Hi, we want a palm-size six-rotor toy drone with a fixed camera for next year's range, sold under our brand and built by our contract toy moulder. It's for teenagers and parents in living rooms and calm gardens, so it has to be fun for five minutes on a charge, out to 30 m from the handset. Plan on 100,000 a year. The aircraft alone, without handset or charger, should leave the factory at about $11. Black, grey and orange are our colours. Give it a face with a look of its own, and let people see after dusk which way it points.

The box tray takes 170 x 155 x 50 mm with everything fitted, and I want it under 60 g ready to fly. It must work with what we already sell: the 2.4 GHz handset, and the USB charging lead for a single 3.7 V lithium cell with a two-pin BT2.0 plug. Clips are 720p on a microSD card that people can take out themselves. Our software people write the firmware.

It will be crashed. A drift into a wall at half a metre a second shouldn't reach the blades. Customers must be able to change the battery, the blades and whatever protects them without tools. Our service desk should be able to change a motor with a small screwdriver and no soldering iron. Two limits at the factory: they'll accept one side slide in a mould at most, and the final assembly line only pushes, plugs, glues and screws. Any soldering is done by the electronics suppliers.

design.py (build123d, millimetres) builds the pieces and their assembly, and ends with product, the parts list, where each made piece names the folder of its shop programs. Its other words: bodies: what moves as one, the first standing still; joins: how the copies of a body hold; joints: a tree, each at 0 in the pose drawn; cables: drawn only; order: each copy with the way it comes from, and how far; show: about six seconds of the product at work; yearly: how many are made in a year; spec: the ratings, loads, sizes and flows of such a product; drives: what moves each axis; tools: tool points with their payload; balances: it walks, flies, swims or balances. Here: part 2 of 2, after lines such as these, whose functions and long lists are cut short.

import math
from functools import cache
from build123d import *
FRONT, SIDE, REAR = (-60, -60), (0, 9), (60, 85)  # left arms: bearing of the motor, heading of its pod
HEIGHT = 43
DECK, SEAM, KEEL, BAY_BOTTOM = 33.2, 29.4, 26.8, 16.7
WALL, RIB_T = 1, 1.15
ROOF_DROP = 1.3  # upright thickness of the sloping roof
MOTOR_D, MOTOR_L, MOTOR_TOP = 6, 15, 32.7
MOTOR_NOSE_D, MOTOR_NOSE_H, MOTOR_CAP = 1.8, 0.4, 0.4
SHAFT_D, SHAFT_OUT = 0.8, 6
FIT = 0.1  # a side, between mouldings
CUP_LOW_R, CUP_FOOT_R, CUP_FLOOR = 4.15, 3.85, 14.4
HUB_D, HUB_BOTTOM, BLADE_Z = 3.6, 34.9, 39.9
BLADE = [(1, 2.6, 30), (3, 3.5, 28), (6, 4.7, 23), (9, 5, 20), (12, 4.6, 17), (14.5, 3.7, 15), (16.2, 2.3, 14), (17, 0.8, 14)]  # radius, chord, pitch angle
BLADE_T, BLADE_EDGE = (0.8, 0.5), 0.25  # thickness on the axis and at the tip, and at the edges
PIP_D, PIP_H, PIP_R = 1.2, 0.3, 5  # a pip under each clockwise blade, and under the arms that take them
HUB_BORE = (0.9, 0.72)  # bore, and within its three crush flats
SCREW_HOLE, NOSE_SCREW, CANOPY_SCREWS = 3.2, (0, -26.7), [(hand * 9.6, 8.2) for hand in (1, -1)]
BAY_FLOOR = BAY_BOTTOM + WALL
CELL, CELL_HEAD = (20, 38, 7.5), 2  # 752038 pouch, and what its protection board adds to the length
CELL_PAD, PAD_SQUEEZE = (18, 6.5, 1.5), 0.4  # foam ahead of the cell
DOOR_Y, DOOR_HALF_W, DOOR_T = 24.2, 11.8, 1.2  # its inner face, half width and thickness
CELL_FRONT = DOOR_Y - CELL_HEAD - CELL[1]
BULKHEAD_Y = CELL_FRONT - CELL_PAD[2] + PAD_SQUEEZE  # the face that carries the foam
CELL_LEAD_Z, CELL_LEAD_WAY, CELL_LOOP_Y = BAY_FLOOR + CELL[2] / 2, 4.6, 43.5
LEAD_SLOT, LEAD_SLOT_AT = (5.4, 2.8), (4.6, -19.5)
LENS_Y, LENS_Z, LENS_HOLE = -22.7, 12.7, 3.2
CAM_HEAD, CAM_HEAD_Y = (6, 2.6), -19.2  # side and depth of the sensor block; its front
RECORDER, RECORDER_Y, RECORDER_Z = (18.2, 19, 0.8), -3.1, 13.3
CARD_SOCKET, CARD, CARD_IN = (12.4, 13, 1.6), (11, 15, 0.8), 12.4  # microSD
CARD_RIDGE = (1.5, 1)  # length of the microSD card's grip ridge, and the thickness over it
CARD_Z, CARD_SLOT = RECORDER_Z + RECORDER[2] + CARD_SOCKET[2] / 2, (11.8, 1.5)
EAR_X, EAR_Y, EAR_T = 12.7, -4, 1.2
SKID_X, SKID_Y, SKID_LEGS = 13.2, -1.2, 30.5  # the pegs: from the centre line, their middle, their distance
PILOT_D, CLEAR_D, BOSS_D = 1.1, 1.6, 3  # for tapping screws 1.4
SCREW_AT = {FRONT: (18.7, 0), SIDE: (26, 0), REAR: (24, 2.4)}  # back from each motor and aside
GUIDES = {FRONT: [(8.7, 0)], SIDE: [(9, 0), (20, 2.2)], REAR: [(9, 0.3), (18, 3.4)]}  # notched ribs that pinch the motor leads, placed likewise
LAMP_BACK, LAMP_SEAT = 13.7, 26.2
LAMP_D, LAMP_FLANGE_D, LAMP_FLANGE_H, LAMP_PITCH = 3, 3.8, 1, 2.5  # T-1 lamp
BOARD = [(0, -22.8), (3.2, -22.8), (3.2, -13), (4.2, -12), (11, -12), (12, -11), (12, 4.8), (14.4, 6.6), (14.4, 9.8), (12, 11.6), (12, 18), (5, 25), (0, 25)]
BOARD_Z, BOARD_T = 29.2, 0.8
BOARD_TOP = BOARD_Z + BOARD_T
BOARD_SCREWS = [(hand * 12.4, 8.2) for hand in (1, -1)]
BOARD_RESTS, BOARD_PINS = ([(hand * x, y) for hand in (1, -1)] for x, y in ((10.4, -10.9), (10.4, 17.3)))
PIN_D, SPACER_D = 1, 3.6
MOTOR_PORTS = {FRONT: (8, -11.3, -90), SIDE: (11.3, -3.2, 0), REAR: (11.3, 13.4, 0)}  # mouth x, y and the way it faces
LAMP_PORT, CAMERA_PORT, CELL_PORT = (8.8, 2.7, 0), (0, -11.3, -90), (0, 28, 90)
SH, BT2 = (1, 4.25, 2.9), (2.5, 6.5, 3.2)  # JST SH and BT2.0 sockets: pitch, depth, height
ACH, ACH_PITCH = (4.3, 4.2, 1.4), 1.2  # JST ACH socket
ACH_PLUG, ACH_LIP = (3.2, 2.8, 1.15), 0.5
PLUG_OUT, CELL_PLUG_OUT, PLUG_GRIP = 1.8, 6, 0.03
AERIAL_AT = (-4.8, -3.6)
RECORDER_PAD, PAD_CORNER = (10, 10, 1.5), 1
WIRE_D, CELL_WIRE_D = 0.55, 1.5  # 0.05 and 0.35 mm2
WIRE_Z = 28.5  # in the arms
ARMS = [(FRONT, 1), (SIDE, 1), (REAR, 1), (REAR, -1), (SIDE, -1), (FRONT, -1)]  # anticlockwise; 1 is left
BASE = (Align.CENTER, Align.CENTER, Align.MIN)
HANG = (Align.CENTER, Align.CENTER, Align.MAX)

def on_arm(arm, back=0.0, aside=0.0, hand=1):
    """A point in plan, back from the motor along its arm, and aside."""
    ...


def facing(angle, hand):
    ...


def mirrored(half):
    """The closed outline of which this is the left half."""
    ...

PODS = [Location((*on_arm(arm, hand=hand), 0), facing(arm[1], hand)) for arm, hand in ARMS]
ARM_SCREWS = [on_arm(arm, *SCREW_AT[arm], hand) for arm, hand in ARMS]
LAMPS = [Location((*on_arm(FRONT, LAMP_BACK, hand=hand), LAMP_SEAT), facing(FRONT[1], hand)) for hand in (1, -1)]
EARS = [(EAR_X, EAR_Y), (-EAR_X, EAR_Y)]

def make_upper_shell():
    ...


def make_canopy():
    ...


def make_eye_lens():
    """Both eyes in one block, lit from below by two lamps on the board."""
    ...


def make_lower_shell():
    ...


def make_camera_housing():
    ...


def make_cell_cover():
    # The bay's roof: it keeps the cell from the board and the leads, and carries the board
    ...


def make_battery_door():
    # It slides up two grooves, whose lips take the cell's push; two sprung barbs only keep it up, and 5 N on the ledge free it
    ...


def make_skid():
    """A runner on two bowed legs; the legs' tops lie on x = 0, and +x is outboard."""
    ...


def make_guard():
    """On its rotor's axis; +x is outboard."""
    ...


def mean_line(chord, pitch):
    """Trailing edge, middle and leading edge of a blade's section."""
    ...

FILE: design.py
def blade_section(radius, chord, pitch):
    thick = (BLADE_T[0] + (BLADE_T[1] - BLADE_T[0]) * radius / BLADE[-1][0]) * min(1, 0.45 + chord / 6)
    with BuildSketch(Plane.YZ.offset(radius)) as section:
        with BuildLine():
            back, face = ([p + Vector(0, way * t / 2) for p, t in zip(mean_line(chord, pitch), (BLADE_EDGE, thick, BLADE_EDGE))] for way in (1, -1))
            ThreePointArc(*back)
            ThreePointArc(*face)
            Line(back[0], face[0])
            Line(back[-1], face[-1])
        make_face()
    return section.sketch


@cache
def make_propeller_a():
    """Turns anticlockwise, seen from above."""
    r, bore = HUB_D / 2, HUB_BORE[1] / 2 - 0.02
    with BuildPart() as propeller:
        blade = loft([blade_section(*row) for row in BLADE])
        add(blade.rotate(Axis.Z, 180))
        with BuildSketch(Plane.XZ):
            with BuildLine():
                shaft_end = MOTOR_TOP + SHAFT_OUT  # the bore's floor stops on it
                Polyline((0, HEIGHT), (0, shaft_end), (bore, shaft_end), (bore, HUB_BOTTOM + 0.35), (bore + 0.3, HUB_BOTTOM),
                         (r - 0.1, HUB_BOTTOM), (r, BLADE_Z - 1.2), (r, HEIGHT - r))
                RadiusArc((r, HEIGHT - r), (0, HEIGHT), -r)
            make_face()
        revolve(axis=Axis.Z)
        with BuildSketch(Plane.XY.offset(HUB_BOTTOM)):
            Circle(HUB_BORE[0] / 2)
            RegularPolygon(HUB_BORE[1] / 2, 3, major_radius=False, mode=Mode.INTERSECT)
        extrude(amount=shaft_end - HUB_BOTTOM, mode=Mode.SUBTRACT)
    return propeller.part


@cache
def make_propeller_b():
    # Turns clockwise, so that the rotors' torques cancel
    with BuildPart() as propeller:
        add(mirror(make_propeller_a(), Plane.XZ, mode=Mode.PRIVATE))
        with Locations((0, 0, BLADE_Z + 0.25)), PolarLocations(PIP_R, 2):  # pips
            Cone(PIP_D / 2 - 0.1, PIP_D / 2, PIP_H + 0.45, align=HANG)
    return propeller.part


# ---------------------------------------------------------------- board and pads

def make_flight_board():
    with BuildPart() as board:
        with BuildSketch() as plan:
            Polygon(*mirrored(BOARD), align=None)
            with Locations(*BOARD_SCREWS):
                Circle(CLEAR_D / 2, mode=Mode.SUBTRACT)
            with Locations(*BOARD_PINS):
                Circle(PIN_D / 2 + FIT, mode=Mode.SUBTRACT)
        extrude(plan.sketch, amount=BOARD_T)
    return board.part


def foam_pad(width, length, thickness):
    with BuildPart() as pad:
        with BuildSketch():
            RectangleRounded(width, length, PAD_CORNER)
        extrude(amount=thickness)
    return pad.part


def make_cell_pad():
    return foam_pad(*CELL_PAD)


def make_recorder_pad():
    return foam_pad(*RECORDER_PAD)


# ---------------------------------------------------------------- bought parts

def make_motor_can():
    # Coreless motor 6 x 15, front face on z = 0
    with BuildPart() as can:
        Cylinder(MOTOR_D / 2, MOTOR_L, align=HANG)
        fillet(can.edges().group_by(Axis.Z)[-1], 0.4)
        Cylinder(MOTOR_NOSE_D / 2, MOTOR_NOSE_H - 0.1, align=BASE)  # front bearing
        with Locations((0, 0, -MOTOR_L)):
            Cylinder(MOTOR_D / 2 - 0.5, MOTOR_CAP, align=BASE, mode=Mode.SUBTRACT)  # the brush cap lies inside the rim
        with Locations((0, 0, MOTOR_NOSE_H)):
            Cylinder(SHAFT_D / 2 + 0.03, MOTOR_L - 2, align=HANG, mode=Mode.SUBTRACT)
    return can.part


def make_motor_shaft():
    with BuildPart() as shaft:
        with Locations((0, 0, SHAFT_OUT)):
            Cylinder(SHAFT_D / 2, SHAFT_OUT + MOTOR_L - 2.5, align=HANG)
        chamfer(shaft.edges().group_by(Axis.Z)[-1], 0.1)
    return shaft.part


def make_screw(length):
    # Pan-head tapping screw 1.4 with a cross recess
    with BuildPart() as screw:
        with BuildSketch(Plane.XZ):
            Polygon((0, -length), (0.15, -length), (0.7, 1.1 - length), (0.7, 0), (1.35, 0), (1.35, 0.65), (0.95, 1.15), (0, 1.15), align=None)
        revolve(axis=Axis.Z)
        with Locations((0, 0, 1.15)), PolarLocations(0, 2, 0, 180):
            Box(1.5, 0.35, 0.6, align=HANG, mode=Mode.SUBTRACT)
    return screw.part


def make_lamp():
    """T-1 lamp, the back of its flange on z = 0."""
    with BuildPart() as lamp:
        Cylinder(LAMP_D / 2, 5.15, align=BASE)
        fillet(lamp.edges().group_by(Axis.Z)[-1], LAMP_D / 2 - 0.1)
        Cylinder(LAMP_FLANGE_D / 2, LAMP_FLANGE_H, align=BASE)
        with GridLocations(LAMP_PITCH, 1, 2, 1):
            Box(0.5, 0.5, 4, align=HANG)
    return lamp.part


def nose_of(series, pins):
    """Length, width and height of a plug's nose."""
    pitch, depth, height = series
    return depth - 1.4, pitch * pins + 1, height - 1.2


def make_socket(series, pins):
    # Side-entry socket hanging from z = 0, with its mouth on x = 0
    pitch, depth, height = series
    length, width, high = nose_of(series, pins)
    with BuildPart() as socket:
        Box(depth, width + 1, height, align=(Align.MAX, Align.CENTER, Align.MAX))
        with Locations((0, 0, -height / 2)):
            Box(length, width, high, align=(Align.MAX, Align.CENTER, Align.CENTER), mode=Mode.SUBTRACT)
            Box(length, 0.9, height, align=(Align.MAX, Align.CENTER, Align.MAX), mode=Mode.SUBTRACT)  # keyway
    return socket.part


def make_plug(series, pins, out):
    # The keyed plug for that socket, without its contacts
    pitch, depth, height = series
    length, width, high = nose_of(series, pins)
    with BuildPart() as plug:
        with Locations((0, 0, -height / 2)):
            Box(length - 0.1, width + PLUG_GRIP, high, align=(Align.MAX, Align.CENTER, Align.CENTER))
            chamfer(plug.faces().sort_by(Axis.X)[0].edges(), 0.3)
            Box(length - 0.5, 0.7, height / 2 - 0.1, align=(Align.MAX, Align.CENTER, Align.MAX))  # key
            Box(out, width + 0.8, height - 0.4, align=(Align.MIN, Align.CENTER, Align.CENTER))
    return plug.part


def make_motor_socket():
    # JST ACH, hanging from z = 0; its plug enters along +z, and the wires leave on +x
    with BuildPart() as socket:
        Box(*ACH, align=(Align.MAX, Align.CENTER, Align.MAX))
        with Locations((-ACH_LIP, 0, -ACH[2])):
            Box(*ACH_PLUG, align=(Align.MAX, Align.CENTER, Align.MIN), mode=Mode.SUBTRACT)
            Box(2 * ACH_LIP, ACH_PITCH + 0.8, ACH_PLUG[2], align=BASE, mode=Mode.SUBTRACT)
    return socket.part


def make_motor_plug():
    # The wires' way through the socket's lip keys it
    length, width, height = ACH_PLUG
    with BuildPart() as plug:
        with Locations((-ACH_LIP, 0, -ACH[2])):
            Box(length, width + PLUG_GRIP, height, align=(Align.MAX, Align.CENTER, Align.MIN))
        chamfer(plug.faces().sort_by(Axis.Z)[-1].edges(), 0.15)
    return plug.part


def make_aerial():
    # A quarter wave of insulated wire, folded under the canopy
    with BuildPart() as aerial:
        with BuildLine() as path:
            FilletPolyline((0, 0, 0), (0, 0, 6), (0, 7, 6), (9.6, 7, 6), (9.6, -4, 6), radius=2)
        with BuildSketch():
            Circle(0.3)
        sweep(path=path.line)
    return aerial.part


def make_cell():
    # The pouch, its front end on y = 0
    with BuildPart() as cell:
        Box(*CELL, align=(Align.CENTER, Align.MIN, Align.MIN))
        fillet(cell.edges().filter_by(Axis.Y), 1.5)
        fillet(cell.faces().sort_by(Axis.Y)[0].edges(), 1.2)
    return cell.part


def make_cell_guard():
    # The cell's protection board under its tape
    with BuildPart() as head:
        with Locations((0, CELL[1], CELL[2] / 2)):
            Box(CELL[0] - 1.5, CELL_HEAD, CELL[2] - 1.5, align=(Align.CENTER, Align.MIN, Align.CENTER))
        fillet(head.faces().sort_by(Axis.Y)[-1].edges(), 0.6)
    return head.part


def make_camera_head():
    # Sensor block, barrel and flat lead; it looks along +z
    side, depth = CAM_HEAD
    with BuildPart() as head:
        Box(side, side, depth, align=HANG)
        Cylinder(LENS_HOLE / 2 - FIT, CAM_HEAD_Y - LENS_Y, align=BASE)
        with Locations((0, RECORDER_Z - LENS_Z, -depth)):
            Box(5, 0.15, 6, align=(Align.CENTER, Align.MAX, Align.MAX))
    return head.part


def make_camera_lens():
    r = LENS_HOLE / 2 - FIT - 0.05
    with BuildPart() as lens:
        with BuildSketch(Plane.XZ):
            with BuildLine():
                Polyline((0, 0.7), (0, 0), (r, 0), (r, 0.2))
                RadiusArc((r, 0.2), (0, 0.7), -2.5)
            make_face()
        revolve(axis=Axis.Z)
    return lens.part


def make_recorder():
    # Recorder module: board, video chip and memory below, card socket on top
    width, length, thick = RECORDER
    with BuildPart() as module:
        Box(width, length, thick, align=BASE)
        with Locations((-2.5, 0, 0)):
            Box(7, 7, 0.8, align=HANG)
        with Locations((4.6, 0, 0)):
            Box(4, 5, 0.8, align=HANG)
        with Locations((5.5, 2.5 - length / 2, thick), (-5.5, 2.5 - length / 2, thick)):
            Box(3.2, 2.5, 0.8, align=BASE)
        with Locations((0, length / 2, thick)):
            Box(*CARD_SOCKET, align=(Align.CENTER, Align.MAX, Align.MIN))
        with Locations((0, length / 2, thick + CARD_SOCKET[2] / 2)):
            Box(CARD[0] - PLUG_GRIP, CARD_IN, CARD[2], align=(Align.CENTER, Align.MAX, Align.CENTER), mode=Mode.SUBTRACT)
    return module.part


def make_card():
    # microSD card, its inner end on y = 0
    with BuildPart() as card:
        Box(*CARD, align=(Align.CENTER, Align.MIN, Align.CENTER))
        with Locations((0, CARD[1], -CARD[2] / 2)):
            Box(CARD[0], *CARD_RIDGE, align=(Align.CENTER, Align.MAX, Align.MIN))
        corners = card.edges().filter_by(Axis.Z).group_by(Axis.Y)
        fillet(corners[0] + corners[-1], 0.8)
    return card.part


# ---------------------------------------------------------------- wiring

def port(place, hand=1):
    """Where a socket stands on top of the board."""
    x, y, angle = place
    return Location((hand * x, y, BOARD_TOP), facing(angle, hand)) * Rot(180, 0, 0)


def wire(corners, finish, d=WIRE_D, hand=1):
    """A wire through these corners, each rounded to more than three diameters."""
    points = [Vector(hand * x, y, z) for x, y, z in corners]
    ways = [(b - a).normalized() for a, b in zip(points, points[1:])]
    stations = [(points[0], ways[0])]
    for corner, before, after in zip(points[1:], ways, ways[1:]):
        reach = max(3.15 * d * math.tan(math.radians(before.get_angle(after)) / 2), 0.8)
        stations += [(corner - before * reach, before), (corner + after * reach, after)]
    stations.append((points[-1], ways[-1]))
    return {"d": d, "finish": finish, "through": [["airframe", [round(v, 2) for v in at], [round(v, 3) for v in way]] for at, way in stations]}


def into_plug(place, aside, run, end=PLUG_OUT, z=BOARD_TOP + SH[2] / 2):
    """The last two corners of a wire that ends in a plug."""
    x, y, angle = place
    return [tuple(Vector(x, y, z) + Vector(out, aside).rotate(Axis.Z, angle)) for out in (end + run, end)]


def past_boss(aside, side):
    """Two leads pass a front arm's screw collar one above the other."""
    return [(*on_arm(FRONT, SCREW_AT[FRONT][0] + way * 2.2, aside), WIRE_Z + 0.05 + 0.3 * side) for way in (-1, 1)]


def motor_lead(arm, side):
    """Down from the brush cap, up the duct, through the arm's guides, past its screw and up onto the board."""
    low, apart = CUP_FLOOR + WALL + 0.45, side * WIRE_D / 2
    cup_way = [(-0.3, MOTOR_TOP - MOTOR_L + MOTOR_CAP), (-0.3, low), (3.55, low), (3.9, WIRE_Z)]
    guided = [(back + way * 1.4, aside) for back, aside in GUIDES[arm] for way in (-1, 1) if (back, aside, way) != (GUIDES[arm][0][0], 0, -1)]
    beyond = {FRONT: [(*on_arm(FRONT, 12.2, apart - 1.1), WIRE_Z), *past_boss(-1.85, side)],
              SIDE: [(*on_arm(SIDE, 27, 2.4 + apart), WIRE_Z)],
              REAR: [(*on_arm(REAR, 23.5, 5 + apart), WIRE_Z + 0.3)]}[arm]
    return [*((*on_arm(arm, back, apart), z) for back, z in cup_way), *((*on_arm(arm, back, aside + apart), WIRE_Z) for back, aside in guided), *beyond,
            *into_plug(MOTOR_PORTS[arm], side * ACH_PITCH / 2, 3.4, -ACH_LIP, BOARD_TOP + ACH[2] - ACH_PLUG[2] / 2)]


def lamp_lead(side):
    """From a leg of the lamp, along the board's edge and over the side motor's leads."""
    boss, plug = past_boss(1.85, side), into_plug(LAMP_PORT, -side * SH[0] / 2, 2.8 - 0.35 * side)
    x, y, z = plug[0]
    return [(*on_arm(FRONT, LAMP_BACK + side * LAMP_PITCH / 2, 0.25), boss[0][2]), *boss, (x, -15, boss[0][2] + 0.4), (x, -6.5, z), *plug]


def camera_lead(k):
    """Up through the bay's floor ahead of the bulkhead, and round the board's tongue."""
    start, z = (k * SH[0], RECORDER_Y - RECORDER[1] / 2 + 1.2), BAY_BOTTOM - 0.6
    riser = (LEAD_SLOT_AT[0] + k * 0.7, LEAD_SLOT_AT[1] + k * 0.3)
    return [(*start, RECORDER_Z + RECORDER[2]), (*start, z), (*riser, z), (*riser, BOARD_TOP + 1), *into_plug(CAMERA_PORT, k * SH[0], 1.8)]


def cell_lead(x):
    """Out through the door and round a loop that lets the plug come 8 mm out; the tape on the cell's head takes a pull off the joints."""
    z = BOARD_Z - BT2[2] / 2
    low = z - 6.4 * CELL_WIRE_D
    return [(x, DOOR_Y, CELL_LEAD_Z), (x, DOOR_Y + 4, CELL_LEAD_Z), (x, CELL_LOOP_Y - 6.5, low), (x, CELL_LOOP_Y, low), (x, CELL_LOOP_Y, z), (x, CELL_PORT[1] + CELL_PLUG_OUT, z)]


if __name__ == "__main__":
    rotors = [Location((*on_arm(arm, hand=hand), 0), facing(arm[0], hand)) for arm, hand in ARMS]
    motors = [pod * Pos(0, 0, MOTOR_TOP) for pod in PODS]
    motor_ports, lamp_ports = [port(MOTOR_PORTS[arm], hand) for arm, hand in ARMS], [port(LAMP_PORT, hand) for hand in (1, -1)]
    upward, forward = Rot(180, 0, 0), Rot(90, 0, 0)
    cell_port = Location((*CELL_PORT[:2], BOARD_Z), CELL_PORT[2])
    can, shaft, lamp = make_motor_can(), make_motor_shaft(), make_lamp()
    short_screw, shell_screw, long_screw = make_screw(4), make_screw(5), make_screw(8)
    motor_socket, motor_plug, lamp_socket, lamp_plug = make_motor_socket(), make_motor_plug(), make_socket(SH, 2), make_plug(SH, 2, PLUG_OUT)
    card_socket_z = RECORDER_Z + RECORDER[2]
    assembly = Compound(children=[
        Location() * make_upper_shell(),  # Upper shell-1
        Location() * make_lower_shell(),  # Lower shell-1
        Location() * make_canopy(),  # Canopy-1
        Location() * make_eye_lens(),  # Eye lens-1
        Location() * make_camera_housing(),  # Camera housing-1
        Location() * make_cell_cover(),  # Cell cover-1
        Location() * make_battery_door(),  # Battery door-1
        *[Location((hand * SKID_X, SKID_Y, 0), facing(0, hand)) * make_skid() for hand in (1, -1)],  # Skid
        *[pod * make_guard() for pod in PODS],  # Guard
        *[place * make_propeller_a() for place in rotors[::2]],  # Propeller A
        *[place * make_propeller_b() for place in rotors[1::2]],  # Propeller B
        *[place * can for place in motors[::2]],  # Motor A can
        *[place * shaft for place in motors[::2]],  # Motor A shaft
        *[place * can for place in motors[1::2]],  # Motor B can
        *[place * shaft for place in motors[1::2]],  # Motor B shaft
        Pos(0, 0, BOARD_TOP) * Rot(0, 180, 0) * make_flight_board(),  # Flight board-1
        Pos(*AERIAL_AT, BOARD_TOP) * make_aerial(),  # Aerial-1
        *[place * motor_socket for place in motor_ports],  # Motor socket
        *[place * motor_plug for place in motor_ports],  # Motor plug
        *[place * lamp_socket for place in lamp_ports],  # Lamp socket
        *[place * lamp_plug for place in lamp_ports],  # Lamp plug
        port(CAMERA_PORT) * make_socket(SH, 3),  # Camera socket-1
        port(CAMERA_PORT) * make_plug(SH, 3, PLUG_OUT),  # Camera plug-1
        cell_port * make_socket(BT2, 2),  # Cell socket-1
        cell_port * make_plug(BT2, 2, CELL_PLUG_OUT),  # Cell plug-1
        Pos(0, CELL_FRONT, BAY_FLOOR) * make_cell(),  # Cell-1
        Pos(0, CELL_FRONT, BAY_FLOOR) * make_cell_guard(),  # Cell protection-1
        Pos(0, BULKHEAD_Y + CELL_PAD[2], CELL_LEAD_Z) * forward * make_cell_pad(),  # Cell pad-1
        *[place * Pos(0, 0, LAMP_FLANGE_H) * upward * lamp for place in LAMPS],  # Arm lamp
        Pos(0, CAM_HEAD_Y, LENS_Z) * forward * make_camera_head(),  # Camera head-1
        Pos(0, LENS_Y, LENS_Z) * forward * make_camera_lens(),  # Camera lens-1
        Pos(0, RECORDER_Y, RECORDER_Z) * make_recorder(),  # Recorder-1
        Pos(0, 0, card_socket_z + CARD_SOCKET[2]) * make_recorder_pad(),  # Recorder pad-1
        Pos(0, RECORDER_Y + RECORDER[1] / 2 - CARD_IN, CARD_Z) * make_card(),  # Memory card-1
        *[Pos(*at, KEEL) * upward * shell_screw for at in ARM_SCREWS],  # Shell screw
        *[Pos(*at, BAY_BOTTOM - EAR_T) * upward * short_screw for at in EARS],  # Housing screw
        Pos(*NOSE_SCREW, DECK - ROOF_DROP) * upward * short_screw,  # Nose screw-1
        *[Pos(*at, DECK - ROOF_DROP) * upward * short_screw for at in CANOPY_SCREWS],  # Canopy screw
        *[Pos(*at, BOARD_TOP) * long_screw for at in BOARD_SCREWS],  # Board screw
    ])


def copies(name, count):
    return [f"{name}-{k + 1}" for k in range(count)]


def moulded(folder, material, colour):
    return {"folder": folder, "material": material, "finish": f"{colour} plastic"}


def bought(name, material, finish, grams):
    return {"bought": name, "material": material, "finish": finish, "grams": grams}


BLACK, ORANGE, GREY = "#38393c", "#ff6a13", "#aab1b7"
MOTOR = "coreless motor 6 x 15, shaft 0.8 x 6, 3.7 V 1.1 A, 17000 rpm a volt, 0.65 ohm, "
CELL_NAME = "lithium polymer pouch cell 752038, 7.5 x 20 x 40 over its 16 A protection board with thermistor, 3.7 V, 450 mAh, 25C, 50C in bursts"
CAMERA_NAME = "2 MP CMOS camera head 6 x 6 with lens and flat lead"
ROTORS = [f"{name} rotor" for name in ("front left", "left", "rear left", "rear right", "right", "front right")]
KINDS = [("AB"[k % 2], k // 2 + 1) for k in range(6)]  # hand and number of each rotor's motor and propeller
CANS, SHAFTS = ([f"Motor {kind} {part}-{n}" for kind, n in KINDS] for part in ("can", "shaft"))
PROPELLERS = [f"Propeller {kind}-{n}" for kind, n in KINDS]
SOCKETS, PLUGS = (copies(f"Motor {part}", 6) + copies(f"Lamp {part}", 2) + [f"Camera {part}-1", f"Cell {part}-1"] for part in ("socket", "plug"))
SIDE_PLUGS = {"Lamp plug-1": facing(LAMP_PORT[2], 1), "Lamp plug-2": facing(LAMP_PORT[2], -1), "Camera plug-1": CAMERA_PORT[2]}
LEAD_COLOURS = {"A": ("red pvc", "blue pvc"), "B": ("white pvc", "black pvc")}
UP, DOWN, ASTERN = [0, 0, 1], [0, 0, -1], [0, 1, 0]

product = {
    "name": "Mini camera hexacopter",
    "yearly": 100000,
    "pieces": {
        "Upper shell": moulded("upper_shell", "ABS", BLACK),
        "Lower shell": moulded("lower_shell", "ABS", BLACK),
        "Canopy": moulded("canopy", "ABS", "#4c4e52"),
        "Eye lens": moulded("eye_lens", "PC", "#f01418"),
        "Camera housing": moulded("camera_housing", "ABS", BLACK),
        "Cell cover": moulded("cell_cover", "ABS", BLACK),
        "Battery door": moulded("battery_door", "PP", BLACK),
        "Skid": moulded("skid", "PA6", BLACK),
        "Guard": moulded("guard", "PP", GREY),
        "Propeller A": moulded("propeller_a", "PA6", ORANGE),
        "Propeller B": moulded("propeller_b", "PA6", ORANGE),
        "Flight board": {"folder": "flight_board", "material": "FR4", "finish": "green"},
        "Cell pad": {"folder": "cell_pad", "material": "foam", "finish": "black foam"},
        "Recorder pad": {"folder": "recorder_pad", "material": "foam", "finish": "black foam"},
        "Motor A can": bought(MOTOR + "anticlockwise", "steel, nickel plated", "dark grey steel", 1.7),
        "Motor A shaft": bought(MOTOR + "anticlockwise", "stainless steel", "steel", 0.09),
        "Motor B can": bought(MOTOR + "clockwise", "steel, nickel plated", "dark grey steel", 1.7),
        "Motor B shaft": bought(MOTOR + "clockwise", "stainless steel", "steel", 0.09),
        "Aerial": bought("wire aerial 2.4 GHz, 31 mm", "copper wire in pvc", "white plastic", 0.02),
        "Motor socket": bought("JST ACH socket BM02B-ACHSS-GAN-ETF, 2 A", "LCP, plated copper alloy", "ivory plastic", 0.03),
        "Motor plug": bought("JST ACH plug ACHR-02V-S, 2 A", "PBT, plated copper alloy", "white plastic", 0.02),
        "Lamp socket": bought("JST SH socket SM02B-SRSS-TB, 1 A", "nylon, tinned brass", "ivory plastic", 0.05),
        "Lamp plug": bought("JST SH plug SHR-02V, 1 A", "nylon, tinned brass", "white plastic", 0.03),
        "Camera socket": bought("JST SH socket SM03B-SRSS-TB, 1 A", "nylon, tinned brass", "ivory plastic", 0.06),
        "Camera plug": bought("JST SH plug SHR-03V, 1 A", "nylon, tinned brass", "white plastic", 0.04),
        "Cell socket": bought("BT2.0 battery socket, two solid pins, 9 A, 15 A in bursts", "nylon, tinned brass", "ivory plastic", 0.2),
        "Cell plug": bought("BT2.0 battery plug, 9 A, 15 A in bursts", "nylon, tinned brass", "white plastic", 0.2),
        "Cell": bought(CELL_NAME, "foil pouch, lithium polymer", "silver foil", 11),
        "Cell protection": bought(CELL_NAME, "circuit board under polyimide tape", "yellow tape", 0.5),
        "Arm lamp": {"bought": "LED 3", "finish": "#ff4a1e plastic"},
        "Camera head": bought(CAMERA_NAME, "plastic, silicon", "black plastic", 0.3),
        "Camera lens": bought(CAMERA_NAME, "coated acrylic", "#5a4fc8 plastic", 0.01),
        "Recorder": bought("720p video recorder module with microSD socket, 3.7 V 0.25 A", "circuit board", "#1c4f8c plastic", 1.5),
        "Memory card": bought("microSD card 4 GB", "plastic", "black plastic", 0.25),
        "Shell screw": {"bought": "TAPPING 1.4x5"},
        "Housing screw": {"bought": "TAPPING 1.4x4"},
        "Nose screw": {"bought": "TAPPING 1.4x4"},
        "Canopy screw": {"bought": "TAPPING 1.4x4"},
        "Board screw": {"bought": "TAPPING 1.4x8"},
    },
    "bodies": {"airframe": ["Upper shell-1"], **{rotor: [propeller, shaft] for rotor, propeller, shaft in zip(ROTORS, PROPELLERS, SHAFTS)}},
    "joins": [
        ["Battery door-1", "Lower shell-1", "snap"],
        ["Aerial-1", "Flight board-1", "solder"],
        ["Cell pad-1", "Lower shell-1", "glue"],  # both pads are self-adhesive
        ["Camera head-1", "Camera housing-1", "glue"],
        ["Camera lens-1", "Camera head-1", "glue"],
        ["Camera head-1", "Recorder-1", "solder"],
        ["Recorder pad-1", "Recorder-1", "glue"],
        ["Memory card-1", "Recorder-1", "press"],  # the socket's contact springs and push-push latch hold it
        *[[can, shell, "press"] for can in CANS for shell in ("Lower shell-1", "Upper shell-1")],  # each can pins the halves of its pod together
        *[[propeller, shaft, "press"] for propeller, shaft in zip(PROPELLERS, SHAFTS)],
        *[[guard, shell, "snap"] for guard in copies("Guard", 6) for shell in ("Upper shell-1", "Lower shell-1")],  # tongue in the loop, ring over the detents
        *[[skid, "Lower shell-1", "snap"] for skid in copies("Skid", 2)],
        *[[lamp, "Lower shell-1", "glue"] for lamp in copies("Arm lamp", 2)],
        *[[socket, "Flight board-1", "solder"] for socket in SOCKETS],
        *[[plug, socket, "press"] for plug, socket in zip(PLUGS, SOCKETS)],  # their contacts and friction locks hold them
    ],
    "joints": [{"name": rotor, "type": "hinge", "on": "airframe", "moves": rotor, "at": [*on_arm(arm, hand=hand), MOTOR_TOP], "axis": UP}
               for rotor, (arm, hand) in zip(ROTORS, ARMS)],
    # Hover at 50 g takes 0.3 mN m at 37000 rpm; full throttle 0.5 to 0.6 mN m at 46000 to 50000 rpm, for at least 1.5 times the weight.
    # The peak is 2 A, for a tenth of a second while speeding up.
    "drives": [{"joint": rotor, "by": [can, shaft], "rated": 0.0006, "peak": 0.0011, "speed": 50000 * 6} for rotor, can, shaft in zip(ROTORS, CANS, SHAFTS)],
    "tools": [{"on": "Camera lens-1", "at": [0, LENS_Y, LENS_Z], "payload_kg": 0}],
    "balances": True,  # it flies
    # Rails: VBAT, 3.7 V from the cell through J1 and shunt R17: 3.8 A in hover, 7 A at full throttle, 12.3 A with all six motors at their peak.
    # That burst lies within the plug's 15 A, the protection's 16 A and the cell's 22 A.
    # +3V0, from regulator U1, 40 mA, for controller U2, gyro U3, radio U4, current amplifier U5 and watchdog U6.
    # Motors 1 to 6: 1.1 A each from VBAT, switched by Q1 to Q6 (5 A) with diodes D1 to D6, through J2 to J7 (2 A) and a pair of leads along each arm.
    # Arm lamps: 15 mA each through J8 and J9; they and the eye lamps on the board are switched by Q7.
    # Recorder and camera head: 0.25 A from VBAT, ground and trigger through J10.
    # There are no brakes, encoders or stop button; the cell's plug, which stands out of the tail, isolates everything.
    # The controller reads the current from U5, 0.2 V an ampere. It holds it to 9 A after a burst, and turns Q1 to Q6 off at zero throttle, a lost signal,
    # a low cell, or within 0.1 s of a blocked rotor, which draws over 3 A more than full throttle does and warms its leads by 4 K in that time.
    # U6 resets the controller when its control loop has sent no pulse for 50 ms; pull-down resistors at their gates then turn Q1 to Q6 off.
    # After a reset the motors stay off until the throttle has been at zero.
    # The controller's firmware is left out
    "cables": [
        *[wire(motor_lead(arm, side), colour, hand=hand) for (arm, hand), (kind, n) in zip(ARMS, KINDS) for side, colour in zip((-hand, hand), LEAD_COLOURS[kind])],
        *[wire(lamp_lead(side * hand), colour, hand=hand) for hand in (1, -1) for side, colour in ((1, "red pvc"), (-1, "black pvc"))],
        *[wire(camera_lead(k), colour) for k, colour in ((-1, "red pvc"), (0, "black pvc"), (1, "yellow pvc"))],
        *[wire(cell_lead(k * BT2[0] / 2), colour, CELL_WIRE_D) for k, colour in ((1, "red silicone"), (-1, "black silicone"))],
    ],
    # All that is wired is built up in the open lower shell; the top, which carries no wire, goes on last.
    "order": [
        {"put": ["Lower shell-1"]},
        {"put": ["Cell pad-1"], "path": [[0, 3, 0], [0, 0, 15]]},
        {"put": copies("Arm lamp", 2), "from": UP, "travel": 12},
        {"group": "camera", "steps": [
            {"put": ["Camera housing-1"]},
            {"put": ["Camera head-1", "Camera lens-1"], "path": [[0, 3, 0], [0, 0, 15]]},
            {"put": ["Recorder-1"], "from": UP, "travel": 10},  # it comes soldered to the head's flat lead, and is folded in after it
            {"put": ["Recorder pad-1"], "from": UP, "travel": 10}]},
        {"put": ["@camera"], "from": DOWN, "travel": 10},  # its plug goes up through the slot in the bay's floor
        {"put": copies("Housing screw", 2), "from": DOWN, "travel": 15},
        *[{"put": [can, shaft], "from": UP, "travel": 15} for can, shaft in zip(CANS, SHAFTS)],  # the leads go down the duct beside it, then into the guides
        {"put": ["Cell cover-1"], "from": UP, "travel": 15},
        {"group": "flight controller", "steps": [
            {"put": ["Flight board-1"]},
            {"put": SOCKETS[:-1], "from": UP, "travel": 8},
            {"put": SOCKETS[-1:], "from": DOWN, "travel": 8},
            {"put": ["Aerial-1"], "from": UP, "travel": 8}]},
        {"put": ["@flight controller"], "from": UP, "travel": 15},
        {"put": copies("Board screw", 2), "from": UP, "travel": 15},
        {"put": copies("Motor plug", 6), "from": UP, "travel": 5},
        *[{"put": [plug], "path": [list(Vector(3.2, 0).rotate(Axis.Z, way)), [0, 0, 5]]} for plug, way in SIDE_PLUGS.items()],
        {"group": "top", "steps": [
            {"put": ["Upper shell-1"]},
            {"put": ["Eye lens-1"], "from": UP, "travel": 10},
            {"put": ["Canopy-1"], "from": UP, "travel": 15},
            {"put": ["Nose screw-1", *copies("Canopy screw", 2)], "from": DOWN, "travel": 15}]},
        {"put": ["@top"], "from": UP, "travel": 15},
        {"put": copies("Shell screw", 6), "from": DOWN, "travel": 25},
        {"put": copies("Skid", 2), "from": DOWN, "travel": 20},
        {"put": ["Memory card-1"], "from": ASTERN, "travel": 40},
        {"put": ["Cell-1", "Cell protection-1"], "from": ASTERN, "travel": 55},
        {"put": ["Battery door-1"], "from": DOWN, "travel": 15},
        {"put": copies("Guard", 6), "from": DOWN, "travel": 30},
        {"put": PROPELLERS, "from": UP, "travel": 15},
        {"put": ["Cell plug-1"], "from": ASTERN, "travel": 7},
    ],
    "show": [
        {"light": True, "seconds": 0.5},
        *[{"move": {rotor: 360 * turns[kind] for rotor, (kind, n) in zip(ROTORS, KINDS)}, "seconds": seconds, "steady": True}
          for turns, seconds in (({"A": 1, "B": -1}, 1), ({"A": 7, "B": -7}, 2), ({"A": 13, "B": -10}, 1.5), ({"A": 16, "B": -16}, 1.5))],
    ],
    "spec": {
        "grams": 44,
        "size": [152, 138, HEIGHT], "volts": 3.7, "watts": 14, "run_hours": 0.083,
        "loads": [{"on": "Lamp socket-1", "newtons": 15, "way": [-1, 0, 0]}, {"on": "Cell socket-1", "newtons": 20, "way": [0, -1, 0]}],  # plugging in
    },
}
